**Hand-over after the visit to the hygiene contractor**

The customer disinfects wards for hospitals and runs its own fleet. It wants a self-driving disinfection robot that treats a room in three ways: fine peroxide mist, UV-C light and air cleaning. Today two people wheel separate machines about. They would take 300 robots a year. It is a premium product: reliability and safety come before price.

**Size and mass**
- It turns on the spot inside a 650 mm circle, stands no taller than 1.55 m when travelling, and weighs at most 80 kg without liquid.

**Treatment**
- Mist: at least 350 g/h, released 1.6 m or more above the floor. It carries 2 kg of peroxide solution, up to 35%.
- Light: on all sides, from lamps that start no higher than 0.55 m and reach at least 1.45 m. They stock 25 W T8 tubes with G13 caps, 437 mm between cap faces, and want no other. Nobody may be able to touch a lamp while the robot travels among people.
- Air: 90 m³/h or more. Ward staff change the filters without tools.
- Light and mist stop when somebody walks in.

**Driving**
- 0.8 m/s on level floors, and 2.5 hours on a charge with everything running.
- Ramps of 1:12, in both directions, and 25 mm gaps at lift doors.
- It must stay put on such a ramp with no power, yet staff must be able to wheel a dead robot away.
- Staff will shove it by its handle with up to 200 N. The handle must bear that, and the robot should not go over.

**Surroundings**
- Indoors, among beds and patients. It is wiped down daily with disinfectant and stands in its own mist. It needs an emergency stop within reach.

Their own technicians do the repairs on site, so batteries, lamps and boards must be easy to get at. How we make it, and who supplies us, is open.

**Design reasoning**

## What the height limits decide

Mist has to leave at 1.6 m, but the robot may travel no taller than 1.55 m, so a fixed body fails and the head must rise. I take 480 mm of lift on a 1,410 mm robot. The outlets then stand at 1,365 + 480 = 1,845 mm.

The tank could sit in the base, with a pump and a hose. That would lower the centre of mass by about 2 kg × 1.15 m / 67 kg = 34 mm, but it puts a peroxide hose across a moving joint. I keep the tank in the head, where wicks feed the atomisers directly.

The load cases are 200 N on the handle, a 1:12 ramp with a full tank, and the head at full height. I plan with 65 kg dry.

## Hiding nine lamps in a 440 mm body

Three lamps ride on the mast. Raised, their glass reaches 940 + 480 + 218 = 1,638 mm. Six more must shine from low down, starting at 460 mm.

Fixed lamps behind sliding shutters need three 44° windows and as much wall again to park the shutters: 264°. Two 42° filter doors and a 61° console bring that to 409°, more than the body has.

So each pair of lamps sits on the back of a flap that turns half round about its own middle. Shut, the flap is body wall. Open, the tubes reach 243 mm from the axis, inside the bumpers' 283 mm. On a ramp, a 1.9 kg flap with its weight up to 38 mm off the pivot asks 1.9 × 9.81 × 0.038 × 0.083 = 0.06 N m. A 2 N m worm gearmotor turns it in 3 s and holds it without a brake. The upper pivot is hollow, 7 mm, for the 4.5 mm lamp cable.

## The lift

Mast, head and full tank come to about 9.7 kg, or 95 N. A belt lift would drop without power unless it had a brake. A Tr12×3 screw, at about 30% efficiency, locks itself. It needs 95 × 3 / (2π × 0.3) = 151 N mm, and the gearmotor gives 550 at its current limit. At 500 rpm the head rises 25 mm/s, so the stroke takes 19 s.

Two 15 mm profile rails guide four carriages, 150 mm apart in height. The mast is an aluminium extrusion with three wide faces for the lamps. An energy chain feeds it. A pressure mat under the head stops the lift on a finger.

## Wheels that stay on the floor

Two hub motors with 165 mm tyres stand on the centre line, among five casters. With rigid axles they would lose the floor at the foot of a ramp: the nose caster, 214 mm ahead, climbs 17.8 mm, and with the rear pair 188 mm behind, the middle rises 17.8 × 188 / 402 = 8.3 mm. So each wheel slides on two chromed steel rods, with 10 mm of travel each way.

Two springs at 1.44 N/mm, pressed 26 mm, and the 4.3 kg drive unit put 117 N on each tyre. At a friction of 0.6 the pair grips with 140 N. The ramp pulls 67 × 9.81 × 0.083 = 55 N, and the motors give 2 × 5 / 0.0825 = 121 N.

Each motor has a spring-applied 4 N m brake. Together they hold 97 N without power. A lever on each frees it by hand.

## A shove on the handle

The handle stands 1,120 mm up, so 200 N make 224 N m. The robot's weight resists with 638 N × 0.204 m = 130 N m about the nose caster. That caster is small, with a 32 mm wheel and 8 mm of trail, so that it can stand close behind the apron. A 50 mm caster like the other four would touch 33 mm further back.

To stand 224 N m at 65 kg, the wheel would have to touch 361 mm ahead of the axis, outside the permitted circle. At 80 kg it would still be 295 mm, beyond our bumper. The model keeps the slim base and lets the brakes slip instead. They give way at 97 N; the braked robot, rocked forward onto its suspension stops, tips at about 105 N. A slowly rising push should therefore roll it, but 8 N is a thin margin, to be tested with the brakes as delivered. A sudden push can still tip it. So a stance nearer the circle's 325 mm, ballast low in the base and a lower handle must together let the blocked robot stand 200 N, forward, back and sideways. Their sizes are to be worked out: a longer stance needs more than the wheels' 10 mm of travel at the foot of a ramp, the weight costs running time unless part of it is battery, and a lower handle gets in the rear flap's way.

The handle is 30 × 30 × 2 aluminium tube. If each end takes all the bending, that is 100 N × 248 mm / 1,710 mm³ = 15 MPa at the weld, beside which 6063-T6 yields at about 65 MPa.

## Mist and air

Nine ultrasonic mesh discs at 45 g/h give 405 g/h, spaced 40° apart round the dome. The tank is rotomoulded HDPE, a hollow shape in one piece that stands peroxide. Its seals are FKM, the moulded atomiser parts PP.

Each flank has an air module: a 120 mm fan, a plasma cell and four filters in a drawer held by magnets. The fan draws through a cowl that foam seals to the shell, so it takes room air. I estimate 55 m³/h a module.

## Frame and covers for 300 a year

The base plate is 6 mm steel. It weighs about 8.5 kg at 75 mm above the floor, where weight helps, and its edge stands about 1 mm behind the rim to take knocks. Above it, posts carry a 5 mm aluminium deck. A lift column and two uprights, all extrusions, join that to a top ring. Plates are laser-cut and blocks milled or turned, so there is little tooling.

Injection tools for covers over half a metre wide would not pay at this volume. The white double-curved covers are 3 mm ASA, formed over raised tools with 3° of draft. The plain cylinder of the body is ASA sheet, rolled hot and welded. Air ducts, cowls and filter drawers are stainless sheet.

## Power, people and leads

The load averages about 400 W. A 25.6 V, 40 Ah lithium iron phosphate pack holds 1,024 Wh, enough for 2.56 h at that average, but not with everything running.

Either stop button or bumper strip drops two contactors in series, which cuts drives, lamps and mist and lets the brakes close. The button at the handle sits above the top ring, so that the shell can slide down with it. Four radar sensors cut lamps and mist when a person appears. Leads pass the deck through four collared openings, none of them over a circuit board. The skirt's leads have enough slack to draw each half off.

## Building and servicing it

The base is built first. The deck, lift and mast are assembled on the bench and set on the posts as one tower. Air modules, flaps and top ring follow, then the body shell slides down over them. The head, the battery and the two skirt halves come last.

Two screws free the front skirt, which opens the way to battery and brake levers. The power and motor boards are behind the rear half. The mist board is under the dome, which comes off once the cap and the nine atomisers are out. Tubes are changed with flaps open and head raised.

## Check against the brief

The model below doesn't have the longer and wider stance, the ballast and the lower handle yet, nor a mist board within reach or a battery for the full 2.5 hours. It can't be released without them.

- **Circle:** met. The handle reaches furthest, 288 mm from the axis, so 576 mm.
- **Travelling height:** met, 1,410 mm.
- **Mass:** to be tested by weighing. The 65 kg are an estimate, and even 10% more would stay below 80 kg. The ballast and the larger battery may use only what is left.
- **Mist:** height met, 1,845 mm. The rate is 405 g/h by the discs' rating, to be tested.
- **2 kg of liquid:** met. Weak solution is hardly heavier than water, so 2 kg need 2 litres. A tank 10 mm shallower would hold 1.7 litres to its shoulder and 1.9 to the brim, too little. The 10 mm add 0.35 litres, and 1.7 + 0.35 = 2.05 litres to the shoulder, with the neck in reserve.
- **Lamps:** met, from 460 to 1,638 mm, with the stocked tubes, and shut away for travel. Three flaps 120° apart, each shining over some 180°, light all sides. No tube stands between 897 and 1,201 mm, so the dose at that height is to be tested.
- **Air:** estimated at 110 m³/h, to be tested.
- **Filters without tools:** met for the four in each drawer. The lint gauze behind the grille stays in place and is vacuumed.
- **Stopping for people:** provided; radar coverage is to be tested in furnished rooms.
- **Emergency stop:** met, on the console at 1,108 mm and, in series with it, on the right flank at 1,120 mm, just ahead of the handle's end. With the first alone, one would have to reach round the body from behind.
- **Speed:** met, 0.8 m/s on the level. That is 93 rpm, which even at 5 N m takes only 49 W of each motor's 150 W.
- **Running time:** missed with everything running. Lamps, air, mist and controls draw 9.9 + 2.2 + 2 + 5 = 19 A, so a new battery lasts 40 / 19 = 2.1 h before the wheels turn. It must grow beyond 2.5 × 19 = 48 Ah, by what driving and ageing take; that is to be worked out from measured currents.
- **Ramp:** holding is met, 97 N against 55 N. Driving is to be tested: in reverse, the apron uses 8.8 of its 10 mm of clearance.
- **Lift gaps:** to be tested. Low apron and small casters rule out 10 mm sills.
- **Moving a dead robot:** met at a slow walk, once the front skirt has been taken off, both levers thrown and the skirt put back. Staff need a hex key for the skirt's two screws. At 0.5 m/s the unpowered motors drag with 140 × 0.5 = 70 N, less than the 105 N that tip it.
- **200 N on the handle:** the tube bears it, its mounts and the frame are to be tested; tipping missed. Blocked, the robot tips at about 105 N. Rolling freely, but rocked onto the same stops, it stands about 105 × 1.12 / (1.12 − 0.43) = 170 N. Sideways it can't roll, and about the apron's edge its weight resists with at most 638 N × 0.254 m = 162 N m, so 200 N tip it there too.
- **Wiping and mist:** to be tested on the seams.
- **Repairs on site:** met for battery, lamps and the boards in the base; missed for the mist board, which is slow to reach. It must come within reach with the atomisers in place; where it can sit then, with its nine leads to them, is to be worked out.

One more trade-off remains. The bumpers are thin, so the robot must creep at 0.15 m/s near obstacles. Until the stance is changed, a backward pull on the handle also lifts the front casters until the apron catches the floor. That doesn't save a blocked robot: about the apron's edge, 264 mm behind the centre of mass, its weight resists with at most 638 N × 0.264 m = 168 N m, so 200 N pull it over backwards.

design.py (build123d, millimetres) builds the pieces and their assembly, and ends with product, the parts list, where each made piece names the folder of its shop programs. Its other words: bodies: what moves as one, the first standing still; joins: how the copies of a body hold; joints: a tree, each at 0 in the pose drawn; stops: copies that meet at the end of a range; couples: gears, screws, belts and cables; rolls: how it runs on the floor; springs: their two ends; cables: drawn only; order: each copy with the way it comes from, and how far; show: about six seconds of the product at work; along: threaded on before the wire is fixed; yearly: how many are made in a year; spec: the ratings, loads, sizes and flows of such a product; drives: what moves each axis; tools: tool points with their payload; unit: two parts of one bought reducer or screw. Part 1 of 5:

FILE: design.py
"""Self-driving hospital disinfection robot: dry mist from the head, UV-C tubes on three revolving flaps and a rising mast, plasma air cleaning in the flanks.
The nose points to +y. Angles round the body count from +x; on a flap or an air module, x runs outward from the body's axis."""
import functools
import math

from build123d import *


# ---------------------------------------------------------------- covers
WALL = 3
BOND, SEAM, SEALANT = 0.1, 0.3, 0.1  # a glue line; the gap between two covers; the film under a fitting on the console
BASE_R, RIM_Z, BAND_Z0, BAND_Z1 = 272, 34, 100, 141
DRAFT = 3  # of the formed covers' upright walls
BAND_R, BAND_LAP, BAND_GAP, BAND_SPAN = 268.5, 8, 1, 179.9  # a half comes off with each half of the skirt
BASE_OPENING_R, CASTER_ROOM_R, NOSE_ROOM_R = 229, 47, 20
RIM_FOOT_R = 268.5  # draft
RIM = [(0, RIM_Z), (RIM_FOOT_R, RIM_Z, 12), (BASE_R, BAND_Z0)]
APRON_Z, APRON = 10, [(255, 7), (247, RIM_Z, 6), (0, RIM_Z)]
BUMPER_Z0, BUMPER_Z1, BUMPER_R, BUMPER_SPAN = 62, 87, 283, 112
BUMPER_ANGLES = (90, 270)
BUMPER_LEAD_Z, BUMPER_LEAD_D = 82, 6
BODY_R, BODY_Z0, BODY_Z1 = 220, 345, 1150  # the shell is rolled from sheet, so it has a seam at each end
NECK_Z, NECK_OPENING_R, NECK_NOTCH = 360, 199, (209, 56)
FLARE_FOOT, FLARE_TOP = (267.1, 235), (223, 314)  # draft below the flare
SKIRT = [(BASE_R, BAND_Z1), (*FLARE_FOOT, 50), (*FLARE_TOP, 80), (BODY_R + 0.5, BODY_Z0)]
SKIRT_TOOL = [*SKIRT[:-1], (BODY_R - 0.7, NECK_Z, 6), (0, NECK_Z)]  # both halves are formed as one closed shell
NECK = [(216, 333), (214.6, NECK_Z, 6), (0, NECK_Z)]  # the ring behind the seam of skirt and shell
STAY_ANGLES, STAY_Z = (38, 142, 218, 322), 200  # the skirt comes off in halves, each on two flush screws
STAY_W, STAY_FOOT, STAY_SCREW_R, STAY_TAB = 20, (218, 244), (224, 235), (-16, 12)
SLOT_Z0, SLOT_Z1, SLOT_SPAN, SLOT_R, SLOT_W = 256, 286, 145, 249, 40
DOCK_WINDOW, DOCK_CORNER, DOCK_Z = (47, 30), 3, 166
DOCK_PLAY, DOCK_FLANGE, DOCK_FLANGE_T, DOCK_DEPTH = 0.5, 71, 2, 22  # the camera stands clear in the skirt's opening, and its flange is bonded behind it
DOCK_OPENING, DOCK_OPENING_R = [size + 2 * DOCK_PLAY for size in DOCK_WINDOW], DOCK_CORNER + DOCK_PLAY
BUTTON_Z, BUTTON_D, FITTING_L = 300, 16, 15
SOCKET_ANGLE, SOCKET_Z, SOCKET_D = 308, 248, 14
SKIRT_VENT_ANGLE, SKIRT_VENT_Z, SKIRT_VENT_PITCH, SKIRT_VENT_D = 330, 276, 9, 3  # size and pitch of the holes
PLATE_Z0, PLATE_Z1, PLATE_SPAN, PLATE_T = 350, 392, 19, 0.8
FLAP_ANGLES = (30, 150, 270)
WINDOW_Z0, WINDOW_Z1, WINDOW_SPAN = 405, 1085, 44
AIR_ANGLES = (210, 330)
DOOR_Z0, DOOR_Z1, DOOR_SPAN, DOOR_GAP, DOOR_PULL = 407, 478, 42, 0.6, 5
GRILLE_Z, GRILLE_COUNT, GRILLE_CORNER, GRILLE_PITCH, GRILLE_D = 553, (13, 11), 22, 10, 5  # size and pitch of the holes
PANEL_HOLES, PANEL_PITCH, PANEL_HOLE_D = (9, 3), 14, 4
GAUZE_H, GAUZE_SPAN, GAUZE_T = 105, 34.5, 0.5
SHELL_LUG_ANGLES, SHELL_LUG_R, SHELL_LUG_SPAN, SHELL_LUG_H, SHELL_SCREW_R = (14, 166, 248, 292), 200, 9, 15, 206
CONSOLE_NOTCH, CONSOLE_WINDOW = (1095, 61), (630, 34)  # foot and span of the body's openings behind the console
SHOULDER_Z, SHOULDER_EDGE = 1183, 14
SHOULDER_HOLE_R = 82
SLOPE = 37  # of the console's top, from upright
SLOPE_TOP, BROW_Z = (188, BODY_Z1), 1065
CONSOLE_Y, CONSOLE_KNEE_Z, CONSOLE_END_Z = 226, 790, 616
CONSOLE_HALF, CONSOLE_DRAFT, CONSOLE_EDGE, CONSOLE_RIM_Y, CONSOLE_WALL = 115, 27, 14, 190.7, 3.3
CONSOLE_RIM_HALF = 113  # the trim blunts the edge of its routed rim
CONSOLE_SEAL, CONSOLE_SQUEEZE = (4, 3), 0.8  # foam on the console's top edge, under the shoulder's rim
SHOULDER_FALL = (118, 1164)  # the top falls from this y to this z, where it meets the slope
STOP_Z, STOP_HOLE = 1108, 22.3  # IEC 60947-5-1 panel hole
REAR_STOP_ANGLE, REAR_STOP_FLAT, REAR_STOP_T = 3, 31, 2.45  # the second stop, at the handle's right end; the shell is milled flat under it, inside and out
DISPLAY_Z, DISPLAY_BEZEL, DISPLAY_BODY, DISPLAY_HOLES = 948, (120, 160), (94, 136), (108, 148)
CAMERA_Z, CAMERA_BODY, CAMERA_HOLES = 840, (90, 25), 106
AIR_SENSOR_Z, AIR_SENSOR_BODY = 705, (90, 90)  # it breathes the room through its own face, a third of a turn from both air modules
AIR_SENSOR_HOLES, AIR_SENSOR_FLANGE, AIR_SENSOR_SLOT = 106, (116, 100), (70, 3)
LAMP_Z, LAMP_X, LAMP_HOLE, RESET_HOLE = 1042, 18, 8, 12
CONSOLE_BLOCK_X, CONSOLE_BLOCK_Y, CONSOLE_BLOCK_H, CONSOLE_BLOCK_Z, CONSOLE_SCREW_ANGLE = (78, 105), 222, 24, (880, 1050), 66
HANDLE_Z, HANDLE_Y, HANDLE_R, HANDLE_SPAN = 1120, -12, 261, 144
HANDLE_SIZE, HANDLE_WALL, HANDLE_CORNER = 30, 2, 6
HANDLE_NOSE_Y, HANDLE_HEEL_Y, HANDLE_SCREW_Y, HANDLE_SEAT_X, HANDLE_SEAT_D = -23, -88, (-68, -52), 228, 11
HANDLE_PAD_H, HANDLE_PAD_SPAN = 24, 10
HEAD_R, BOWL_Z, HEAD_BAND_Z0, HEAD_BAND_Z1, DOME_Z = 202, 1187, 1294, 1322, 1384
BOWL = [(0, BOWL_Z), (117, BOWL_Z, 12), (194.9, 1250, 45), (197.6, HEAD_BAND_Z0 + 6)]  # draft
DOME = [(HEAD_R, HEAD_BAND_Z0), (200.5, HEAD_BAND_Z1, 6), (160, 1353, 120), (100, 1378, 150), (72, DOME_Z, 40), (0, DOME_Z)]
DOME_SEAL = (5, 2)  # foam in the lap of dome and bowl, which leaves them 1 mm of room at least
VENT_R, VENT_D, VENT_ANGLES = 145, 5, (45, 135, 225, 315)
DRAIN_R, DRAIN_D, DRAIN_ANGLES, NECK_SEAL_HOLE = 110.5, 4, (0, 90, 180, 270), 56
OUTLETS, OUTLET_R, OUTLET_Z, OUTLET_TILT, OUTLET_HOLE = 9, 148, 1365, 27, 25
MOUND = [(46, -18), (31, 0, 7), (0, 0)]
TAIL_R, TAIL_END, TAIL_Z = 28.5, 112, 1350
CAP_R, CAP_Z0, CAP_Z1 = 72, 1385, 1410
CAP_RECESS, CAP_VENT, CAP_RELIEF = (64, 3), 2, 4

# ---------------------------------------------------------------- chassis
BASE_PLATE_R, BASE_Z0, BASE_T = 266.5, 72, 6  # its edge stands 1 mm behind the rim, level with the bumpers, and takes their knocks
WHEEL_X, WHEEL_R, TYRE_W = 190, 82.5, 45
AXLE_D, AXLE_FLAT, AXLE_END_X, AXLE_BORE = 16, 7, 126, 9.5
BRAKE_D, BRAKE_L, BRAKE_GAP, BRAKE_HUB, BRAKE_SEAT = 66, 32, 0.5, (28, 8), 26  # the hub motor's own brake, on the outer end of its axle
LEVER_L, LEVER_W, LEVER_T, LEVER_EYE, LEVER_PLAY, LEVER_THROW = 62, 12, 3, (12, 28), 0.1, 40  # its release lever
LEVER_STOP_R, LEVER_STOP_D = 26, 5
WHEEL_BAY, LUG_BAY = (162, 176), (106, 54)  # inner edge and length of the base plate's openings
BLOCK_X, BLOCK_T, BLOCK_L, BLOCK_Z0, BLOCK_Z1, LUG_W = 143, 30, 124, 92, 153, 46
CLAMP_PITCH, CLAMP_T, BRIDGE_T = (16, 30), 8, 8
ROD_Y, ROD_D, ROD_PLAY, ROD_THREAD, BRIDGE_Z, TRAVEL = 46, 12, 0.02, 16, 203, 10
BUSH_D, BUSH_L, SPRING_SEAT_T, SPRING_SEAT_BORE = 21, 57, 3, 13  # LM12LUU ball bushes go in from below, against the wall that the springs stand on
ROD_SPIGOT_D, ROD_SPIGOT_L, WASHER = 9, 5, (6.4, 17, 3)  # reamed holes in base plate and bridge hold the rods' pitch; DIN 7349 M6
SPRING_D, SPRING_WIRE, SPRING_COILS, SPRING_FREE = 18, 1.6, 9, 76  # 117 N on each drive wheel, 88 at full droop: grip for 5 N m, and two thirds of the weight stay on the casters
BUFFER_D, BUFFER_H, BUFFER_THREAD, BUFFER_STUD, REBOUND_D, REBOUND_BORE = 20, 40, 5, 8, 28, 11.6
# The casters stand as far out as they can swivel inside the apron. A push on the handle leans the robot on the nose one, which is small and short in trail
# so that it stands close behind the apron's edge; the other four carry it over a lift's gap.
NOSE_CASTER_Y, SIDE_CASTERS_AT = 222, ((130, 145), (100, -168))
CASTER_PLATE, CASTER_PITCH, CASTER_T = 60, 46, 3
CASTER_R, CASTER_W, CASTER_TRAIL = 25, 20, 20
NOSE_R, NOSE_W, NOSE_TRAIL, NOSE_H = 16, 16, 8, 47
NOSE_CROWN_D, NOSE_CROWN_Z, NOSE_CROWN_T, NOSE_COLLAR = 30, 36, 3, (22, 5)
STEM_D, STEM_PITCH, STEM_L, STEM_HOLE = 10, 1.5, 50, 10.5  # the nose caster's stem goes through a sleeve and the base plate
STEM_WASHER, STEM_NUT = (20, 2), (16, 8.4, 11.4)  # ISO 7089 and ISO 7040 M10
POST_AT, POST_D, POST_NECK_D, POST_THREAD, POST_SINK_D = ((116, 140), (140, -100)), 20, 16, 16, 13.5
BATTERY, BATTERY_Y, BATTERY_PLAY = (196, 210, 128), 33, 1.5
RUNNER, RUNNER_X, RUNNER_PITCH, RUNNER_THREAD = (20, 25), 55, 150, 12  # the battery slides out to the front, over the base rim
SHEET_T, BEND_R = 2, 2
COVER_Z, COVER_SADDLE, COVER_FOOT = 237, (36, 116), 22
COVER_STRAP, COVER_STRAP_SCREW_X = 128, 35  # the strap's edges lie behind the runners' sides, along which the battery's leads run
KEEPER_W, KEEPER_T, KEEPER_Z, KEEPER_SCREW_X = 100, 3, 170, 35
PAD, PAD_T, PAD_GAP, PAD_Z, ROOF_PAD_Y = (80, 60), 6, 4, 136, -34  # nothing but a pad stands into the 4 mm between battery and roof
TRAY_R, TRAY_W, TRAY_Y, TRAY_Z, TRAY_TOP = 255, 444, 45, 243, 292
TRAY_WAYS, TRAY_WAY_D = ((-118, 90),), 20
BATTERY_PLUG, BATTERY_PLUG_SIZE, BATTERY_GRIP = (78, 190), (24, 12, 12), (90, 26, 205)  # on its front: x and z; width, reach and z
LIDAR_Y, LIDAR_D, LIDAR_H, LIDAR_PITCH = 200, 76, 39, 42
ROUTER, ROUTER_Y = (100, 64, 26), -6
SHELF, SHELF_T, SHELF_Y, SHELF_POSTS, SHELF_RISE, SHELVES = (220, 120), 3, -155, (200, 100), 50, 3
BOARD, BOARD_PITCH, BOARD_T, BOARD_RISE = (180, 100), (170, 90), 2, 8
DRIVER, DRIVER_PITCH = (100, 96, 33), (110, 76)
COMPUTER = (156, 100, 42)
CONTACT_Y, CONTACT_BLOCK, CONTACT_PITCH, CONTACT_EAR_T = -175, (70, 40, 59), 54, 4.5  # the contacts lie level with the apron's edge, over the dock's sprung ones
SPEAKER_Y, SPEAKER, SPEAKER_PITCH = 90, (46, 46, 20), 60
SONAR_ANGLES, SONAR_Z, SONAR_D = (-60, -20, 20, 60), 120, 14  # from the middle of each half of the band
CLIFF_ANGLES, CLIFF_D, CLIFF_KEY, CLIFF_TILT = (-32, 0, 32), 12, (2.5, 1.2), 25  # they see the floor further ahead of the front casters than it takes to stop, and 60 outside the tyres
HANGER_R, HANGER_H, HANGER_ANGLES = 237, 35, (30, 75, 105, 150, 210, 255, 285, 330)
BASE_WAYS, BASE_WAY_D = ((-88, SPEAKER_Y), (35, -226)), 14

# ---------------------------------------------------------------- tower
DECK_R, DECK_Z0, PLATE_5 = 209, 352, 5
SKIRT_SCREW_R = 204
DECK_WAYS, DECK_WAY_D, DECK_COLLAR = ((87, 157), (-87, 157), (44, -84), (-44, -84)), 34, 8  # none lies over a board, and their collars keep spills on the deck
RELAY, RELAY_AT, RELAY_PITCH = (70, 90, 45), (-150, -12), 102
CONTACTOR, CONTACTORS, CONTACTOR_PITCH, TERMINAL = (40, 40, 40), ((150, 12), (150, -34)), 54, (10, 6)
RING_R, RING_Z0 = 213, 1095
RADAR, RADAR_R, RADAR_PITCH, RADAR_ANGLES = (14, 30, 36), 198, 40, (46, 134, 225, 315)  # they look through the shell; the rear two hang under the ring, clear of the handle
RING_WINDOWS = (5, 175, 228, 312)
RING_WAYS, RING_WAY_D, RING_NOTCH = ((88, 158), (-88, 158)), 24, ((140, 175), (70, 150))
COLUMN_Y, COLUMN_W, COLUMN_D, COLUMN_WEB, COLUMN_FLANGE = 126, 120, 45, 5, 4
COLUMN_PORTS, PORT_BOSS, PORT_THREAD = ((54, 136), (54, 165)), 12, 14
DATUM_RIB = (4, 3)  # the right rail lies against it; both rails' seats are milled with it
UPRIGHT_R, UPRIGHT_SIZE, UPRIGHT_WALL, UPRIGHT_THREAD = 85, 30, 3, 18
UPRIGHT_WEB, UPRIGHT_PIN, UPRIGHT_PIN_X = 8, (4, 12), 10.5
RAIL_X, RAIL_SIZE, RAIL_Z0, RAIL_L, RAIL_PITCH, RAIL_SINK = 40, 15, 372, 720, 60, 5.3  # HGR15 rail
SLIDER, SLIDER_PITCH, SLIDER_Z, SLIDER_THREAD = (34, 28, 61), 26, (425, 575), 5  # HGH15CA carriage
STROKE = 480
CARRIAGE_W, CARRIAGE_T, CARRIAGE_Z0, CARRIAGE_Z1 = 124, 6, 397, 607
ARM_T, ARM_R, ARM_HALF, YOKE_Z, ARM_SCREW_X = 10, 56, 46, 520, 16
YOKE_PLAY = 1  # all round the extruded mast; two set screws push it onto the front flat
SCREW_Y, SCREW_D, SCREW_LEAD, JOURNAL_D = 72, 12, 3, 8  # Tr12x3
HAND_DRIVE = (6, 10)  # a hexagon under the pulley winds the head up without power
NUT_D, NUT_PLAY, NUT_FLANGE, NUT_L, NUT_PCD = 22, 1.5, 40, 30, 31  # the nut takes its place from the screw before it is tightened
LIFT_STOP_X, TOP_STOP_D, TOP_STOP_H = 37, 16, 8
LIFT_SENSOR_Z, SENSOR_L, SENSOR_GAP = (402, 1082), 34, 1
MOTOR_Y, MOTOR_D, MOTOR_L, MOTOR_PILOT, MOTOR_PCD, MOTOR_SLIDE = 172, 42, 120, 25, 35, 4
PULLEY_R, PULLEY_Z, BELT_W, BELT_T = 12.2, 329, 9, 2  # HTD 5M, 16 teeth
PULLEY_SCREW_ANGLE = 40
HOUSING_D, HOUSING_FLANGE, HOUSING_PCD, HOUSING_SPIGOT, HOUSING_PILOT, HOUSING_LIP = 50, 7, 42, 34, 4, 3
BEARING_6001, BEARING_608 = (12, 28, 8, 17.1), (8, 22, 7, 12.5)  # bore, outside, width, inner ring
MAST_FACE, MAST_CORNER, MAST_WALL, MAST_PORT_R, MAST_AIR_D = 34, 44, 3, 38, 40
MAST_Z1, MAST_WAY_Z, MAST_WAY_D = 1190, 505, 18
CHAIN_D, CHAIN_X, CHAIN_Y, CHAIN_Z = 9, 72, (137, 80), (700, 474)  # fixed and rising end of the energy chain that feeds the mast
BRACKET, BRACKET_BORE, BRACKET_EAR, BRACKET_PITCH = (18, 28), 15, 17, 16
CORNER_ANGLES = (90, 210, 330)
SHOULDER_POST_R, SHOULDER_POST_H = 102, 80
SEAL_R, SEAL_T = (85, 96), 6  # squeezed by a third when the head is down
GUARD_R, GUARD_T, GUARD_ANGLE, GUARD_LEAD_D = (121, 165), 2, 40, 4  # under the whole nip: the parked bowl clears it by 5 at its inner edge, by 40 at its outer
ANCHOR_X0, ANCHOR_Y, ANCHOR_HOLES = 170, (-80, -40), ((180, -71), (180, -49))

# ---------------------------------------------------------------- flaps and lamps
PIVOT_R, FLAP_R, FLAP_SPAN, FLAP_GAP, FLAP_TURN = 190, 215.5, 42, 3, 180
RIB_X, RIB_HALF, RIB_T, RIB_Z, RIB_SCREW_Y, RIB_WAY = 176, 62, 12, (410, 739, 1068), 52, (192, 28, 20)
REFLECTOR_HALF, REFLECTOR_WING, REFLECTOR_BEND, REFLECTOR_WAY_Z, REFLECTOR_WAY_D = 64, 16, 55, 1040, 12
PIVOT_D, COLLAR_D, PIVOT_BORE, PIVOT_FLAT, TANG_D, TANG_FLAT, TANG_Z = 12, 16, 7, 5.5, 8, 3, (320, 338)
FLAG_Z, FLAG_L, PIN_D, FLAG_STOP_Y, STOP_PIN_L, FLAP_SENSOR_Y = 363, 45, 6, 21, 16, 32
DRIVE_BLOCK, DRIVE_X = (58, 42, 16), -11
GEARBOX, GEARBOX_PITCH, GEARBOX_HOLES_X, FLAP_MOTOR_L = (58, 40, 34), (40, 28), -7, 57
TUBE_D, TUBE_L, TUBE_RISE, TUBE_PINS = 26, 437, 22, 12.7  # T8 tube with G13 caps
HOLDER_W, HOLDER_T, HOLDER_FOOT, EAR_T = 28, 12, 12, 3
BALLAST, BALLAST_PITCH = (22, 28, 108), 120
FLAP_TUBE_Y, FLAP_TUBE_Z, FLAP_BALLAST_Z = 30, 678, 992
MAST_TUBE_Z, MAST_BALLAST_Z = 940, 620

# ---------------------------------------------------------------- air modules
DUCT_X0, DUCT_X1, DUCT_W, DUCT_Z0, DUCT_Z1, DUCT_T = 100, 196, 126, 409, 615, 1
COWL, COWL_GAP, CORNER_GAP = 130, 1.5, 0.2
COWL_SEAL, COWL_SQUEEZE = (6, 12), 2  # foam round the cowl's rim shuts the gap to the shell
DUCT_SCREW_Z, DUCT_WAYS, DUCT_LEAD_D = (440, 590), ((158, 0, 12), (186, 0, 12), (114, 48, 12)), 3  # each way has one lead, and a grommet that closes on it
CELL_X0, CELL_X1, CELL_Z0, CELL_SCREW_Z, CELL_THREAD = 140, 172, 473, (490, 596), 10.5
FAN, FAN_T, FAN_PITCH = 120, 25, 105  # 120 mm fan frame
MODULE, MODULE_X, MODULE_PITCH = (34, 50, 24), 121, 62
DRAWER_W, DRAWER_H, DRAWER_TAB, DRAWER_PULL = 123, 61, 12, 115
# Room air goes in at the grille, through lint gauze, fan and plasma cell, and down behind the drawer, the electrostatic mesh,
# the carbon, which takes the cell's ozone, and the fine filter: about 55 m3/h a module. What doesn't leave at the panel fills the body, keeps the mist out, and leaves round the flaps.
FILTER_X0, FILTER_STAGES, FILTER_SQUEEZE = 140, (6, 6, 12, 24), 0.6
CATALYST_LAMP, CATALYST_LAMP_Z = (2, 100, 12), 482
DRAWER_SWITCH_Y, DRAWER_SWITCH_D = 50, 8
MAGNET_D, MAGNET_T, MAGNET_Y = 10, 3, 35

# ---------------------------------------------------------------- head
HEAD_PLATE_R, BOWL_HOLE_R, BOWL_SCREW_R = 108, 48, 66
MIST_FAN, MIST_FAN_T, MIST_FAN_PITCH, MIST_FAN_Y, HEAD_WAY = 40, 20, 32, 6, (0, -23, 12)
TANK_POST_R, TANK_POST_H, TANK_TRAY_T, STRAP_R, STRAP_H = 102, 25, 4, 127, 70
TANK_Z0, TANK_Z1, TANK_NECK_R, TANK_NECK_Z, TANK_SEAT = 1224, 1290, 25, 1403, 95
TANK_THREAD_Z, TANK_PITCH, TANK_HOLE = 1387, 2, 16
PEG_R, DIMPLE_R, DIMPLE_DEPTH = 70, 6.5, 4.5  # three pegs on the tray set the tank's holes under the outlets
TANK_CLAMP_R, TANK_CLAMP_T, TANK_PAD_R, TANK_PAD_T = 84, 4, (66, 82), 6
DOME_POST_R, MIST_BOARD_RISE, DOME_POST_H, MIST_BOARD_R = 55, 6, 75, (34, 92)
LEVEL_Y, LEVEL_D, LEVEL_PITCH, LEVEL_EAR_T = -62, 20, 34, 3
LEVEL_PAD_D, LEVEL_PAD_T, LEVEL_SQUEEZE = 18, 4, 0.8  # the sensor's soft silicone pad presses on the tank's floor with about 20 N, and carries its sound
CUP_R, CUP_BORE_R, CUP_FLANGE_R, CUP_FLANGE_T, CUP_FLOOR, CUP_DEPTH, CUP_SOCKET = 12.3, 10.7, 18, 2, -5.4, -7.6, -17
DISC_D, DISC_T, DISC_Z, AIR_SLOT, NOZZLE_D, NOZZLE_Z = 16, 3, -6, (8.7, 10.3), 9, -0.5
DISC_SQUEEZE = 0.5  # the disc's silicone ring seals the wick tube, so that a tank filled to the brim keeps its liquid
WICK_D, WICK_END, WICK_TUBE_D, WICK_TUBE_BORE, WICK_TUBE_END = 8, -146, 12, 9, -149
WICK_SPRING_D, WICK_SPRING_WIRE, WICK_SPRING_COILS, WICK_SPRING_FREE, WICK_SPRING_FITTED = 6, 0.4, 3, 7, 4.5  # the wick is free in its tube, and 1 N holds it to its disc
WICK_CRUSH, WICK_SEAT_SPIGOT, WICK_SEAT_NOSE, WICK_INLET_D = 0.3, 1.5, 3, 3.5

# ---------------------------------------------------------------- wiring
TRUNK_Z, SIDE_DROP_X, REAR_DROP_Y, CREST_Z, FLOOR_RUN_Z = 297, 122, -233, 1145, 88
# The power board's sockets face the open sides and rear; they differ in kind or poles, so that no plug fits another's.
POWER_RIGHT = {"battery": -21, "contactors": 2, "wheels": 23}
POWER_LEFT = {"button": -24, "safety": -8, "presence": 7, "12 V": 24}
POWER_REAR = {"socket": 68, "contacts": 46, "motion": 19, "air": -5, "head": -23, "lamps": -47}
SOCKET_PEG_D, MINI_FIT_PEG, MICRO_FIT_PEG = 3, 6.8, 4.7  # the latched sockets' snap pegs, and how far they lie from the board's edge
SOCKET_PEGS = {"button": (MINI_FIT_PEG, 0), "safety": (MICRO_FIT_PEG, 0), "presence": (MICRO_FIT_PEG, 4.7), "12 V": (MICRO_FIT_PEG, 0),  # from the edge, and apart
               "motion": (MINI_FIT_PEG, 21), "air": (MINI_FIT_PEG, 8.4), "head": (MICRO_FIT_PEG, 7.7), "lamps": (MINI_FIT_PEG, 12.6)}
COMPUTER_LEFT = {"camera": 34, "display": 19, "router": 4, "lidar": -11, "speaker": -24, "supply": -35}
MOTION_FRONT = {"flap 1 shut": 72, "flap 1 open": 60, "lift low": 48, "flap 1": 36, "lift": 18, "flap 3": 0, "lamp": -14, "flap 2": -26, "air": -40, "lift high": -53, "flap 2 shut": -64, "flap 2 open": -75}
MOTION_REAR = {"front band": 72, "edges": 60, "supply": 33, "flap 3 shut": 5, "flap 3 open": -6, "bus": -17, "battery": -28, "guard": -49, "rear band": -62}
PLUG_ROW_Y, PLUG_H, PLUG_DEPTH, MIST_PLUG_R, MIST_LEAD_R = 42, 5, 8, 84, 132
MIST_LEADS = {"supply": 250, "fan": 10, "level": 290}
SKIRT_PULL, LOOP_R = 280, 238  # the leads of both skirt halves have slack for this pull, in loops that lie at this radius

PITCH = {3: 0.5, 4: 0.7, 5: 0.8, 6: 1, 8: 1.25}
CLEAR = {3: 3.4, 4: 4.5, 5: 5.5, 6: 6.6, 8: 9}
CLINCH = {3: (4.2, 6.3, 1.5), 4: (5.4, 7.9, 2)}  # self-clinching nuts: hole, body, height
STANDOFF_D = 7.1  # self-clinching standoff M4
SINK_D = 9  # countersink for ISO 10642 M4
PILOT_D = 2.3  # for a tapping screw ST2.9
LEAD_IN = 0.5
ON_FLOOR = (Align.CENTER, Align.CENTER, Align.MIN)
HANGING = (Align.CENTER, Align.CENTER, Align.MAX)
OUTWARD = (Align.MIN, Align.CENTER, Align.CENTER)
UP, DOWN, FRONT, REAR, RIGHT = (0, 0, 1), (0, 0, -1), (0, 1, 0), (0, -1, 0), (1, 0, 0)


# ---------------------------------------------------------------- patterns
def sin(angle):
    return math.sin(math.radians(angle))


def cos(angle):
    return math.cos(math.radians(angle))


def tan(angle):
    return math.tan(math.radians(angle))


def turn(point, angle):
    """The point, turned about the body's axis."""
    x, y, *rest = point
    return (x * cos(angle) - y * sin(angle), x * sin(angle) + y * cos(angle), *rest)


def circle_of(radius, angles, centre=(0, 0)):
    return [(centre[0] + radius * cos(a), centre[1] + radius * sin(a)) for a in angles]


def corners_of(size, centre=(0, 0)):
    return [(centre[0] + i * size[0] / 2, centre[1] + j * size[1] / 2) for i in (1, -1) for j in (1, -1)]


def both_sides(*points):
    return [(side * x, *rest) for side in (1, -1) for x, *rest in points]


def facing(point, way):
    """The place of a screw or fitting whose head looks that way."""
    return Location(Plane(origin=point, z_dir=way))


def between(a, b, z):
    """The radius at height z on the straight from a to b."""
    return a[0] + (b[0] - a[0]) * (z - a[1]) / (b[1] - a[1])


def on_cone(foot, top, angle, z):
    """The place of a fitting on a straight part of the skirt."""
    (r0, z0), (r1, z1) = foot, top
    return facing(turn((between(foot, top, z), 0, z), angle), turn((z1 - z0, 0, r0 - r1), angle))


def on_round(radius, angle, z):
    """The place of a fitting on a cylinder about the body's axis; its y runs up."""
    return Rot(0, 0, angle) * Location(Plane.YZ.offset(radius)) * Pos(0, z)


def on_slope(z):
    return (SLOPE_TOP[0] + (SLOPE_TOP[1] - z) * tan(SLOPE), z)


def on_front(z):
    """The place of a fitting on the console's front; its y runs up the face."""
    knee, brow = (CONSOLE_Y, CONSOLE_KNEE_Z), on_slope(BROW_Z)
    return Location(Plane(origin=(0, between(knee, brow, z), z), x_dir=(-1, 0, 0), z_dir=(0, brow[1] - knee[1], knee[0] - brow[0])))


def perforation(angle, z, count, pitch, corner=0):
    """Places of a staggered field of holes on the body's cylinder; count gives its rows' length and number, corner its corners' radius."""
    rise = pitch * sin(60)
    rows = [(count[0] - 1 + j % 2, (j - (count[1] - 1) / 2) * rise) for j in range(count[1])]
    core = ((count[0] - 1) * pitch / 2 - corner, (count[1] - 1) * rise / 2 - corner)
    spots = [((i - (n - 1) / 2) * pitch, v) for n, v in rows for i in range(n)]
    spots = [(u, v) for u, v in spots if math.hypot(max(abs(u) - core[0], 0), max(abs(v) - core[1], 0)) < corner + pitch / 10]
    return [Rot(0, 0, angle + math.degrees(u / BODY_R)) * Pos(BODY_R, 0, z + v) * Rot(0, 90, 0) for u, v in spots]


def on_flare(angle, z, across, up):
    """The place that lies so far round and up the flare from that angle and height."""
    z += up * (FLARE_TOP[1] - FLARE_FOOT[1]) / math.dist(FLARE_FOOT, FLARE_TOP)
    return on_cone(FLARE_FOOT, FLARE_TOP, angle + math.degrees(across / between(FLARE_FOOT, FLARE_TOP, z)), z)


BASE_Z1, DECK_Z1, RING_Z1 = BASE_Z0 + BASE_T, DECK_Z0 + PLATE_5, RING_Z0 + PLATE_5
SIDES = (0, 180)  # the right drive unit, and the left one turned round
BRAKE_Z = TYRE_W / 2 + BRAKE_GAP  # along the axle, from the wheel's middle
LEVER_Z, LEVER_ANGLE = BRAKE_Z + BRAKE_L + LEVER_PLAY, 180 - LEVER_THROW / 2
CASTERS, NOSE_CASTER = both_sides(*SIDE_CASTERS_AT), (0, NOSE_CASTER_Y)
CASTER_HOLES = [hole for caster in CASTERS for hole in corners_of((CASTER_PITCH, CASTER_PITCH), caster)]
RODS = [turn((BLOCK_X, y), side) for side in SIDES for y in (ROD_Y, -ROD_Y)]
POSTS = both_sides(*POST_AT)
SKIRT_SEATS = [on_cone(SKIRT[0], FLARE_FOOT, a, STAY_Z) for a in STAY_ANGLES]
STAY_HOLES = [turn((r, 0), a) for a in STAY_ANGLES for r in STAY_SCREW_R]
STAY_SAG = (STAY_W / 2) ** 2 / (2 * BAND_R)  # the flat tab meets the round skirt at its edges
HANGERS = circle_of(HANGER_R, HANGER_ANGLES)
BATTERY_Z, BATTERY_FRONT = BASE_Z1 + RUNNER[1], BATTERY_Y + BATTERY[1] / 2
RUNNER_HOLES = corners_of((2 * RUNNER_X, RUNNER_PITCH), (0, BATTERY_Y))
COVER_SIDE, COVER_BACK, KEEPER_Y = BATTERY[0] / 2 + BATTERY_PLAY + SHEET_T, BATTERY_FRONT - BATTERY[1] - PAD_GAP - SHEET_T, BATTERY_FRONT + PAD_GAP
COVER_HOLES = both_sides((COVER_SIDE + 13, COVER_SADDLE[0] + 12), (COVER_SIDE + 13, COVER_SADDLE[1] - 12), (COVER_STRAP_SCREW_X, COVER_BACK - 13))
KEEPER_HOLES = both_sides((KEEPER_SCREW_X, KEEPER_Y + 14))
TRAY_HOLES = both_sides((70, 64), (70, 104))
ROUTER_HOLES = both_sides((ROUTER[0] / 2 + 6, ROUTER_Y))
LIDAR_HOLES = corners_of((LIDAR_PITCH, LIDAR_PITCH), (0, LIDAR_Y))
SHELF_HOLES = corners_of(SHELF_POSTS, (0, SHELF_Y))
SHELF_Z = [BASE_Z1 + SHELF_RISE + k * (SHELF_RISE + SHELF_T) for k in range(SHELVES)]
BOARD_HOLES = corners_of(BOARD_PITCH, (0, SHELF_Y))
BOARD_Z = [z + SHELF_T + BOARD_RISE for z in SHELF_Z[1:]]
DRIVER_HOLES = corners_of(DRIVER_PITCH, (0, SHELF_Y))
CONTACT_HOLES = circle_of(CONTACT_PITCH / 2, (90, 270), (0, CONTACT_Y))
SPEAKER_HOLES = circle_of(SPEAKER_PITCH / 2, (90, 270), (0, SPEAKER_Y))
RELAY_HOLES = circle_of(RELAY_PITCH / 2, (90, 270), RELAY_AT) + [hole for centre in CONTACTORS for hole in circle_of(CONTACTOR_PITCH / 2, (0, 180), centre)]
RADAR_EARS = [(0, RADAR_PITCH / 2), (0, -RADAR_PITCH / 2)]
RADAR_HOLES = [turn((RADAR_R, y), a) for a in RADAR_ANGLES for _, y in RADAR_EARS]
SHELL_HOLES = circle_of(SHELL_SCREW_R, SHELL_LUG_ANGLES)
CONSOLE_TOP_Z, CONSOLE_TOP_HALF = BODY_Z1 + SEAM - CONSOLE_SEAL[1] + CONSOLE_SQUEEZE, (BODY_R - WALL) * sin(CONSOLE_NOTCH[1] / 2) - SEAM
CONSOLE_SCREWS = [on_round(BODY_R - WALL, a, z) * Rot(180, 0, 0) for a in (CONSOLE_SCREW_ANGLE, 180 - CONSOLE_SCREW_ANGLE) for z in CONSOLE_BLOCK_Z]
SKIRT_HOLES = circle_of(SKIRT_SCREW_R, range(0, 360, 60))
PORTS = both_sides(*COLUMN_PORTS)
UPRIGHTS = circle_of(UPRIGHT_R, AIR_ANGLES)
UPRIGHT_PINS = [turn((UPRIGHT_R + x, 0), a) for a in AIR_ANGLES for x in (UPRIGHT_PIN_X, -UPRIGHT_PIN_X)]
PIVOTS = circle_of(PIVOT_R, FLAP_ANGLES)
GEARBOX_HOLES = corners_of(GEARBOX_PITCH, (GEARBOX_HOLES_X, 0))
DRIVE_HOLES = [turn((PIVOT_R + x, y), a) for a in FLAP_ANGLES for x, y in GEARBOX_HOLES]
FLAG_STOPS = [turn((PIVOT_R + PIN_D, y), a) for a in FLAP_ANGLES for y in (FLAG_STOP_Y, -FLAG_STOP_Y)]
FLAP_SENSORS = [turn((PIVOT_R, y), a) for a in FLAP_ANGLES for y in (FLAP_SENSOR_Y, -FLAP_SENSOR_Y)]
HOUSING_HOLES = circle_of(HOUSING_PCD / 2, (60, 180, 300))
FLAP_HOUSING_HOLES = [turn((PIVOT_R + x, y), a) for a in FLAP_ANGLES for x, y in HOUSING_HOLES]
SCREW_HOUSING = Pos(0, SCREW_Y) * Rot(0, 0, 270)
SCREW_HOUSING_HOLES = [(y, SCREW_Y - x) for x, y in HOUSING_HOLES]
MOTOR_HOLES = circle_of(MOTOR_PCD / 2, range(0, 360, 90), (0, MOTOR_Y))
NUT_HOLES = circle_of(NUT_PCD / 2, (0, 180))
CARRIAGE_Y = COLUMN_Y - SLIDER[1] - CARRIAGE_T
LIFT_STOPS, TOP_STOPS = both_sides((LIFT_STOP_X, SCREW_Y)), both_sides((LIFT_STOP_X, CARRIAGE_Y + CARRIAGE_T / 2))
RAIL_HOLE_Z = [RAIL_PITCH / 2 + k * RAIL_PITCH for k in range(RAIL_L // RAIL_PITCH)]
RAIL_HOLES = both_sides(*[(RAIL_X, RAIL_Z0 + z) for z in RAIL_HOLE_Z])
SLIDERS = both_sides(*[(RAIL_X, z) for z in SLIDER_Z])
SLIDER_HOLES = [hole for slider in SLIDERS for hole in corners_of((SLIDER_PITCH, SLIDER_PITCH), slider)]
ARM_HOLES = both_sides(*[(ARM_SCREW_X, z + ARM_T / 2) for z in (CARRIAGE_Z0, YOKE_Z)])
BRACKETS = [Pos(COLUMN_W / 2, CHAIN_Y[0] + BRACKET_EAR, CHAIN_Z[0]), Pos(CHAIN_X - BRACKET_EAR, CARRIAGE_Y, CHAIN_Z[1]) * Rot(0, 0, -90) * Rot(180, 0, 0)]
BRACKET_HOLES = [facing((0, 0, side * BRACKET_PITCH / 2), RIGHT) for side in (1, -1)]
MAST_Z0 = CARRIAGE_Z0 + ARM_T
MAST_PORTS = circle_of(MAST_PORT_R, CORNER_ANGLES)
SHOULDER_POSTS = circle_of(SHOULDER_POST_R, range(45, 360, 90))
HANDLE_ANGLES = [math.degrees(math.asin(y / (BODY_R - WALL / 2))) for y in HANDLE_SCREW_Y]
HANDLE_PADS = [Rot(0, 0, a) * Pos(0, 0, HANDLE_Z) for a in (sum(HANDLE_ANGLES) / 2, 180 - sum(HANDLE_ANGLES) / 2)]
GUARD_LEAD = turn((sum(GUARD_R) / 2, 0), GUARD_ANGLE)
ANCHOR_H = 2 * (HANDLE_Z - RING_Z1)
HOLDER_SCREW_Z = TUBE_L / 2 + HOLDER_T + HOLDER_FOOT / 2
REFLECTOR_X = RIB_X - SHEET_T
LAMP_FACES = [Rot(0, 0, a) * Pos(REFLECTOR_X, y) * Rot(0, 0, 180) for a in FLAP_ANGLES for y in (FLAP_TUBE_Y, -FLAP_TUBE_Y)] + [Rot(0, 0, a) * Pos(MAST_FACE, 0) for a in FLAP_ANGLES]
TUBES = [face * Pos(0, 0, z) for face, z in zip(LAMP_FACES, [FLAP_TUBE_Z] * 6 + [MAST_TUBE_Z] * 3)]
BALLASTS = [face * Pos(0, 0, z) for face, z in zip(LAMP_FACES, [FLAP_BALLAST_Z] * 6 + [MAST_BALLAST_Z] * 3)]
LAMP_NUTS = [(y, z + side * step) for y in (FLAP_TUBE_Y, -FLAP_TUBE_Y) for z, step in ((FLAP_TUBE_Z, HOLDER_SCREW_Z), (FLAP_BALLAST_Z, BALLAST_PITCH / 2)) for side in (1, -1)]
RIB_HOLES = [(y, z + RIB_T / 2) for z in RIB_Z for y in (RIB_SCREW_Y, -RIB_SCREW_Y)]
CELL_X, COWL_X = (CELL_X0 + CELL_X1) / 2, CELL_X1 + FAN_T
FAN_HOLES = corners_of((FAN_PITCH, FAN_PITCH))
MODULE_EARS = [(0, MODULE_PITCH / 2), (0, -MODULE_PITCH / 2)]
MODULE_HOLES = [(MODULE_X, y) for _, y in MODULE_EARS]
DRAWER_Z, DRAWER_BACK = DUCT_Z0 + DUCT_T, DUCT_X0 + 2 * DUCT_T + MAGNET_T
REBOUND_T, BUSH_Z1 = BLOCK_Z0 - TRAVEL - BASE_Z1, BLOCK_Z1 - SPRING_SEAT_T
HEAD_Z = MAST_Z1 + PLATE_5
BOWL_HOLES = circle_of(BOWL_SCREW_R, CORNER_ANGLES)
MIST_FAN_HOLES = corners_of((MIST_FAN_PITCH, MIST_FAN_PITCH), (0, MIST_FAN_Y))
TANK_POSTS, STRAPS, DOME_POSTS = circle_of(TANK_POST_R, FLAP_ANGLES), circle_of(STRAP_R, CORNER_ANGLES), circle_of(DOME_POST_R, CORNER_ANGLES)
LEVEL_HOLES, LEVEL_NOSE = both_sides((LEVEL_PITCH / 2, LEVEL_Y)), TANK_TRAY_T - LEVEL_PAD_T + LEVEL_SQUEEZE
PEGS = circle_of(PEG_R, CORNER_ANGLES)
WICK_SEAT_Z = WICK_END - WICK_SPRING_FITTED
CLAMP_Z = TANK_Z0 + STRAP_H
MIST_BOARD_Z = CLAMP_Z + TANK_CLAMP_T + MIST_BOARD_RISE
OUTLET_ANGLES = [30 + k * 360 // OUTLETS for k in range(OUTLETS)]
ATOMISERS = [Rot(0, 0, a) * Pos(OUTLET_R, 0, OUTLET_Z) * Rot(0, OUTLET_TILT, 0) for a in OUTLET_ANGLES]
TANK_SHOULDER = [(OUTLET_R - TANK_SEAT * sin(OUTLET_TILT) + s * cos(OUTLET_TILT), OUTLET_Z - TANK_SEAT * cos(OUTLET_TILT) - s * sin(OUTLET_TILT)) for s in (18, -18)]
TANK = [(0, TANK_Z0), (98, TANK_Z0, 10), (*TANK_SHOULDER[0], 7), (between(*TANK_SHOULDER, TANK_Z1), TANK_Z1, 10), (TANK_NECK_R, TANK_Z1, 9), (TANK_NECK_R, TANK_NECK_Z)]
STOP_SEAT = Location(Plane(origin=(0, *on_slope(STOP_Z)), x_dir=(-1, 0, 0), z_dir=(0, cos(SLOPE), sin(SLOPE))))
REAR_STOP_SEAT = on_round(BODY_R - WALL + REAR_STOP_T, REAR_STOP_ANGLE, HANDLE_Z)
LAMP_SEAT, RESET_SEAT = on_front(LAMP_Z) * Pos(LAMP_X, 0), on_front(LAMP_Z) * Pos(-LAMP_X, 0)
BUTTON_SEAT, SOCKET_SEAT = on_cone(FLARE_FOOT, FLARE_TOP, 270, BUTTON_Z), on_cone(FLARE_FOOT, FLARE_TOP, SOCKET_ANGLE, SOCKET_Z)

SKIRT_VENTS = [on_flare(SKIRT_VENT_ANGLE, SKIRT_VENT_Z, *spot) for spot in [(0, 0), *circle_of(SKIRT_VENT_PITCH, range(0, 360, 60)), *circle_of(2 * SKIRT_VENT_PITCH, range(0, 360, 30))]]
AIR_SENSOR_SEAT = Location(Plane(origin=(0, CONSOLE_Y, AIR_SENSOR_Z), x_dir=(-1, 0, 0), z_dir=FRONT))
CAMERA_EARS, AIR_SENSOR_EARS = (both_sides((pitch / 2, 0)) for pitch in (CAMERA_HOLES, AIR_SENSOR_HOLES))


# ---------------------------------------------------------------- sketches and features that many pieces use
def path(corners, inset=0, closed=False):
    """Edges through corners (x, y), (x, y, radius) or (x, y, -chamfer), moved by inset to the left of their run."""
    points, last = [Vector(c[0], c[1]) for c in corners], len(corners) - 1
    stations, edges = [], []
    for k, point in enumerate(points):
        come = (point - points[k - 1]).normalized() if k or closed else None
        go = (points[(k + 1) % len(points)] - point).normalized() if k < last or closed else come
        come = go if come is None else come
        bend = math.atan2(come.cross(go).Z, come.dot(go))
        left = Vector(-come.Y - go.Y, come.X + go.X).normalized()
        point, size = point + left * (inset / math.cos(bend / 2)), (*corners[k], 0)[2]
        radius = size - math.copysign(1, bend) * inset if size > 0 else 0
        cut = radius * math.tan(abs(bend) / 2) if size > 0 else -size
        crown = point + left * math.copysign(radius * (1 / math.cos(bend / 2) - 1), bend)
        stations.append((point - come * cut, crown if radius else None, point + go * cut))
    for k, (start, crown, end) in enumerate(stations):
        if (end - start).length > 1e-6:
            edges.append(Edge.make_line(start, end) if crown is None else Edge.make_three_point_arc(start, crown, end))
        if k < last or closed:
            edges.append(Edge.make_line(end, stations[(k + 1) % len(stations)][0]))
    return edges


def outline(corners, plane=Plane.XY, inset=0):
    """A face inside the corners, which run anticlockwise."""
    return plane * Face(Wire(path(corners, inset, closed=True)))


def half_section(corners):
    """Half the section of a round piece, in (radius, z)."""
    return outline(corners, Plane.XZ)


def strip(corners, thickness, plane=Plane.XZ):
    """The section of an even wall that lies to the left of the corners' run."""
    outer, inner = path(corners), path(corners, thickness)
    return plane * Face(Wire([*outer, Edge.make_line(outer[-1] @ 1, inner[-1] @ 1), *inner, Edge.make_line(inner[0] @ 0, outer[0] @ 0)]))


def filled(corners, inset=0):
    """The half section of all that a round cover holds, from its rim to the axis."""
    edges = path(corners, inset)
    crown, rim = sorted((edges[0] @ 0, edges[-1] @ 1), key=lambda p: p.X)
    foot = Vector(0, rim.Y)
    return Plane.XZ * Face(Wire([*edges, Edge.make_line(rim, foot), Edge.make_line(foot, crown)]))


def sector(r0, r1, z0, z1, span, corner=0):
    """A curved panel about +x, with radial edges and round corners."""
    with BuildPart() as panel:
        revolve(outline([(r0, z0), (r1, z0), (r1, z1), (r0, z1)], Plane.XZ.rotated((0, 0, -span / 2))), Axis.Z, span)
        if corner:
            fillet([e for e in panel.edges().filter_by(GeomType.LINE) if abs(e.tangent_at(0).Z) < 0.5], corner)
    return panel.part


def holes(points, d, z=0):
    """Holes right through, along z."""
    with Locations(*[(x, y, z) for x, y in points]):
        Hole(d / 2)


def tapped(places, d, depth):
    """Blind threads, each with its core hole three pitches deeper."""
    with Locations(*places):
        Cylinder(d / 2, depth, align=HANGING, mode=Mode.SUBTRACT)
        Cylinder((d - PITCH[d]) / 2, depth + 3 * PITCH[d], align=HANGING, mode=Mode.SUBTRACT)


def bored(places, d, depth):
    """Plain holes from a face, to a depth."""
    with Locations(*places):
        Cylinder(d / 2, depth, align=HANGING, mode=Mode.SUBTRACT)


def lead_in(places, d):
    with Locations(*places):
        Cone(d / 2 - LEAD_IN, d / 2 + LEAD_IN, 2 * LEAD_IN, align=HANGING, mode=Mode.SUBTRACT)


def round_bar(d, z0, z1, bore=0):
    with BuildPart() as bar:
        revolve(half_section([(bore / 2, z0), (d / 2, z0), (d / 2, z1), (bore / 2, z1)]), Axis.Z)
    return bar.part


# ================================================================ covers
def base_opening():
    """The opening for the wheels, with room for each caster to swivel."""
    with BuildSketch() as opening:
        Circle(BASE_OPENING_R)
        with Locations(*CASTERS):
            Circle(CASTER_ROOM_R)
        with Locations(NOSE_CASTER):
            Circle(NOSE_ROOM_R)
    return opening.sketch


def make_apron():
    with BuildPart() as apron:
        revolve(strip(APRON, WALL), Axis.Z)
        split(bisect_by=Plane.XY.offset(APRON_Z))
        extrude(Pos(0, 0, RIM_Z) * base_opening(), WALL + 1, both=True, mode=Mode.SUBTRACT)
        holes(HANGERS, CLEAR[4], RIM_Z)
    return apron.part


def make_base_rim():
    with BuildPart() as rim:
        revolve(strip(RIM, WALL), Axis.Z)
        extrude(Pos(0, 0, RIM_Z) * base_opening(), WALL + 1, both=True, mode=Mode.SUBTRACT)
        holes(HANGERS, CLEAR[4], RIM_Z)
        bored([facing(turn((BASE_R + 1, 0, BUMPER_LEAD_Z), a), turn((1, 0, 0), a)) for a in BUMPER_ANGLES], BUMPER_LEAD_D, 2 * WALL)
    return rim.part


def make_sensor_band():
    """One half, about +x; its top laps behind the skirt."""
    cliffs = [on_round(BAND_R + 1, a, SONAR_Z) for a in CLIFF_ANGLES]
    with BuildPart() as band:
        add(sector(BAND_R - WALL, BAND_R, BAND_Z0 + BAND_GAP, BAND_Z1 + BAND_LAP, BAND_SPAN))
        bored([on_round(BAND_R + 1, a, SONAR_Z) for a in SONAR_ANGLES], SONAR_D, 2 * WALL)
        bored(cliffs, CLIFF_D, 2 * WALL)
        with Locations(*[place * Pos(0, CLIFF_D / 2) for place in cliffs]):
            Box(CLIFF_KEY[0], 2 * CLIFF_KEY[1], 2 * WALL, align=HANGING, mode=Mode.SUBTRACT)
    return band.part


def neck_opening():
    """The neck ring's opening, notched at each flap drive."""
    with BuildSketch() as opening:
        Circle(NECK_OPENING_R)
        with PolarLocations(NECK_NOTCH[0] - 11, 3, FLAP_ANGLES[0]):
            RectangleRounded(19, NECK_NOTCH[1], 5)
    return opening.sketch


def make_neck_ring():
    """Backs the seam between skirt and shell."""
    with BuildPart() as ring:
        revolve(strip(NECK, WALL), Axis.Z)
        extrude(Pos(0, 0, NECK_Z) * neck_opening(), -WALL - 1, mode=Mode.SUBTRACT)
        with Locations(*[(x, y, NECK_Z) for x, y in SKIRT_HOLES]):
            Hole(CLEAR[4] / 2, WALL + 1)
    return ring.part


def skirt_half(way, seats):
    with BuildPart() as half:
        revolve(strip(SKIRT, WALL), Axis.Z)
        split(bisect_by=Plane((0, 0, 0), z_dir=way).offset(SEAM / 2))
        with Locations(*seats):
            CounterSinkHole(CLEAR[4] / 2, SINK_D / 2, WALL + 1, 90)
    return half.part


def make_front_skirt():
    with BuildPart() as skirt:
        add(skirt_half(FRONT, SKIRT_SEATS[:2]))
        with BuildSketch(Plane.XY.offset(SLOT_Z0)):
            SlotArc(Edge.make_circle(SLOT_R, start_angle=90 - SLOT_SPAN / 2, end_angle=90 + SLOT_SPAN / 2), SLOT_W)
        extrude(amount=SLOT_Z1 - SLOT_Z0, dir=UP, mode=Mode.SUBTRACT)
    return skirt.part


def make_rear_skirt():
    with BuildPart() as skirt:
        add(skirt_half(REAR, SKIRT_SEATS[2:]))
        with BuildSketch(Plane.XZ.offset(BASE_R)):
            with Locations((0, DOCK_Z)):
                RectangleRounded(*DOCK_OPENING, DOCK_OPENING_R)
        extrude(amount=-3 * WALL, mode=Mode.SUBTRACT)
        bored([BUTTON_SEAT * Pos(0, 0, WALL)], BUTTON_D, 3 * WALL)
        bored([SOCKET_SEAT * Pos(0, 0, WALL)], SOCKET_D, 3 * WALL)
        bored([vent * Pos(0, 0, WALL) for vent in SKIRT_VENTS], SKIRT_VENT_D, 3 * WALL)
    return skirt.part


def make_body_shell():
    inside, outside = BODY_R - 2 * WALL, BODY_R + WALL
    with BuildPart() as shell:
        add(round_bar(2 * BODY_R, BODY_Z0 + SEAM, BODY_Z1, 2 * (BODY_R - WALL)))
        with Locations(*[Rot(0, 0, a) for a in FLAP_ANGLES]):
            add(sector(inside, outside, WINDOW_Z0, WINDOW_Z1, WINDOW_SPAN, 6), mode=Mode.SUBTRACT)
        with Locations(*[Rot(0, 0, a) for a in AIR_ANGLES]):
            add(sector(inside, outside, DOOR_Z0, DOOR_Z1, DOOR_SPAN, 3), mode=Mode.SUBTRACT)
        with Locations(Rot(0, 0, 90)):  # behind the console
            for foot, span in (CONSOLE_NOTCH, CONSOLE_WINDOW):
                add(sector(inside, outside, foot, BODY_Z1 + 20, span, 6), mode=Mode.SUBTRACT)
        with Locations(*HANDLE_PADS):
            add(sector(inside, outside, -HANDLE_PAD_H / 2 - BOND, HANDLE_PAD_H / 2 + BOND, HANDLE_PAD_SPAN + math.degrees(2 * BOND / BODY_R), 3), mode=Mode.SUBTRACT)
        with Locations(*[place for a in AIR_ANGLES for place in perforation(a, GRILLE_Z, GRILLE_COUNT, GRILLE_PITCH, GRILLE_CORNER)]):
            Hole(GRILLE_D / 2, 2 * WALL)
        bored([place * Pos(0, 0, 1) for place in CONSOLE_SCREWS], CLEAR[3], 2 * WALL)
        bored([REAR_STOP_SEAT * Pos(0, 0, 1), REAR_STOP_SEAT * Pos(0, 0, -REAR_STOP_T)], REAR_STOP_FLAT, 1)
        bored([REAR_STOP_SEAT], STOP_HOLE, 2 * WALL)
    return shell.part


def make_shell_lug():
    """Bonded into the shell, which stands on the top ring by four of them."""
    with BuildPart() as lug:
        add(sector(SHELL_LUG_R, BODY_R - WALL - BOND, 0, SHELL_LUG_H, SHELL_LUG_SPAN))
        fillet(lug.edges().filter_by(Axis.Z), 1.5)
        holes([(SHELL_SCREW_R, 0)], CLEAR[4])
    return lug.part


def make_flap_skin():
    with BuildPart() as skin:
        add(sector(FLAP_R - WALL, FLAP_R, WINDOW_Z0 + FLAP_GAP, WINDOW_Z1 - FLAP_GAP, FLAP_SPAN, 4))
    return skin.part


def make_filter_panel():
    z0, z1 = DOOR_Z0 + 1, DOOR_Z1 - DOOR_PULL
    with BuildPart() as panel:
        add(sector(BODY_R - WALL, BODY_R, z0, z1, DOOR_SPAN - DOOR_GAP, 3))
        with Locations(*perforation(0, (z0 + z1) / 2, PANEL_HOLES, PANEL_PITCH)):
            Hole(PANEL_HOLE_D / 2, 2 * WALL)
    return panel.part


def make_rating_plate():
    with BuildPart() as plate:
        add(sector(BODY_R + BOND, BODY_R + BOND + PLATE_T, PLATE_Z0, PLATE_Z1, PLATE_SPAN, 5))
    return plate.part


def shoulder_form(inset=0):
    """All that the shoulder cover holds, carried on down past its rim."""
    foot, far = BODY_Z1 - 80, BODY_R + 40
    side = [(-far, foot - 20), on_slope(foot - 20), (*on_slope(SHOULDER_FALL[1]), 30), (SHOULDER_FALL[0], SHOULDER_Z, 40), (-far, SHOULDER_Z)]
    with BuildPart() as form:
        with Locations((0, 0, foot)):
            Cone(BODY_R - inset + 80 * tan(DRAFT), BODY_R - inset - 80 * tan(DRAFT), 160, align=ON_FLOOR)
        extrude(outline(side, Plane.YZ, inset), far, both=True, mode=Mode.INTERSECT)
        flank = form.faces().filter_by(GeomType.CONE)[0]
        fillet([e for e in flank.edges() if e.bounding_box().min.Z > foot + 1], SHOULDER_EDGE - inset)
    return form.part


def make_shoulder_cover():
    with BuildPart() as cover:
        add(shoulder_form())
        add(shoulder_form(WALL), mode=Mode.SUBTRACT)
        split(bisect_by=Plane.XY.offset(BODY_Z1 + SEAM))
        holes([(0, 0)], 2 * SHOULDER_HOLE_R, SHOULDER_Z)
        holes(SHOULDER_POSTS, CLEAR[4], SHOULDER_Z)
        holes([GUARD_LEAD], GUARD_LEAD_D, SHOULDER_Z)
    return cover.part


def console_half(y, inset=0):
    """Half the console's width."""
    return CONSOLE_HALF - inset / cos(CONSOLE_DRAFT) - (y - SLOPE_TOP[0]) * tan(CONSOLE_DRAFT)


def console_form(inset=0):
    """All that the console holds, carried on behind its rim."""
    back, front, low = 160, 270, CONSOLE_END_Z - 150
    brow, top = on_slope(BROW_Z), on_slope(BODY_Z1 + 60)
    side = [(top[0], low), (CONSOLE_Y, low), (CONSOLE_Y, CONSOLE_KNEE_Z, 300), (*brow, 20), top]
    half = [console_half(y, inset) for y in (back, front)]
    with BuildPart() as form:
        extrude(outline([(-half[0], back), (half[0], back), (half[1], front), (-half[1], front)], Plane.XY.offset(CONSOLE_END_Z)), top[1] - CONSOLE_END_Z)
        revolve(outline([(0, back), (half[0], back), (half[1], front), (0, front)], Plane.XY.offset(CONSOLE_END_Z)), Axis((0, 0, CONSOLE_END_Z), FRONT), 180)
        extrude(outline(side, Plane.YZ, inset), 2 * CONSOLE_HALF, both=True, mode=Mode.INTERSECT)
        rim = [e for e in form.edges() if min((e @ t).Y for t in (0, 0.5, 1)) > back + 1 or max((e @ t).Y for t in (0, 1)) > back + 1 and (e @ 0.5).Z > BROW_Z]
        fillet([e for e in rim if abs(e.tangent_at(0).X) < 0.99], CONSOLE_EDGE - inset)
    return form.part


def console_windows():
    """The windows for display, depth camera and air sensor, seen from the front."""
    with BuildSketch(Plane.XZ) as windows:
        for z, (w, h) in ((DISPLAY_Z, DISPLAY_BODY), (CAMERA_Z, CAMERA_BODY), (AIR_SENSOR_Z, AIR_SENSOR_BODY)):
            with Locations((0, z)):
                RectangleRounded(w + 1, h + 1, 4)
    return windows.sketch
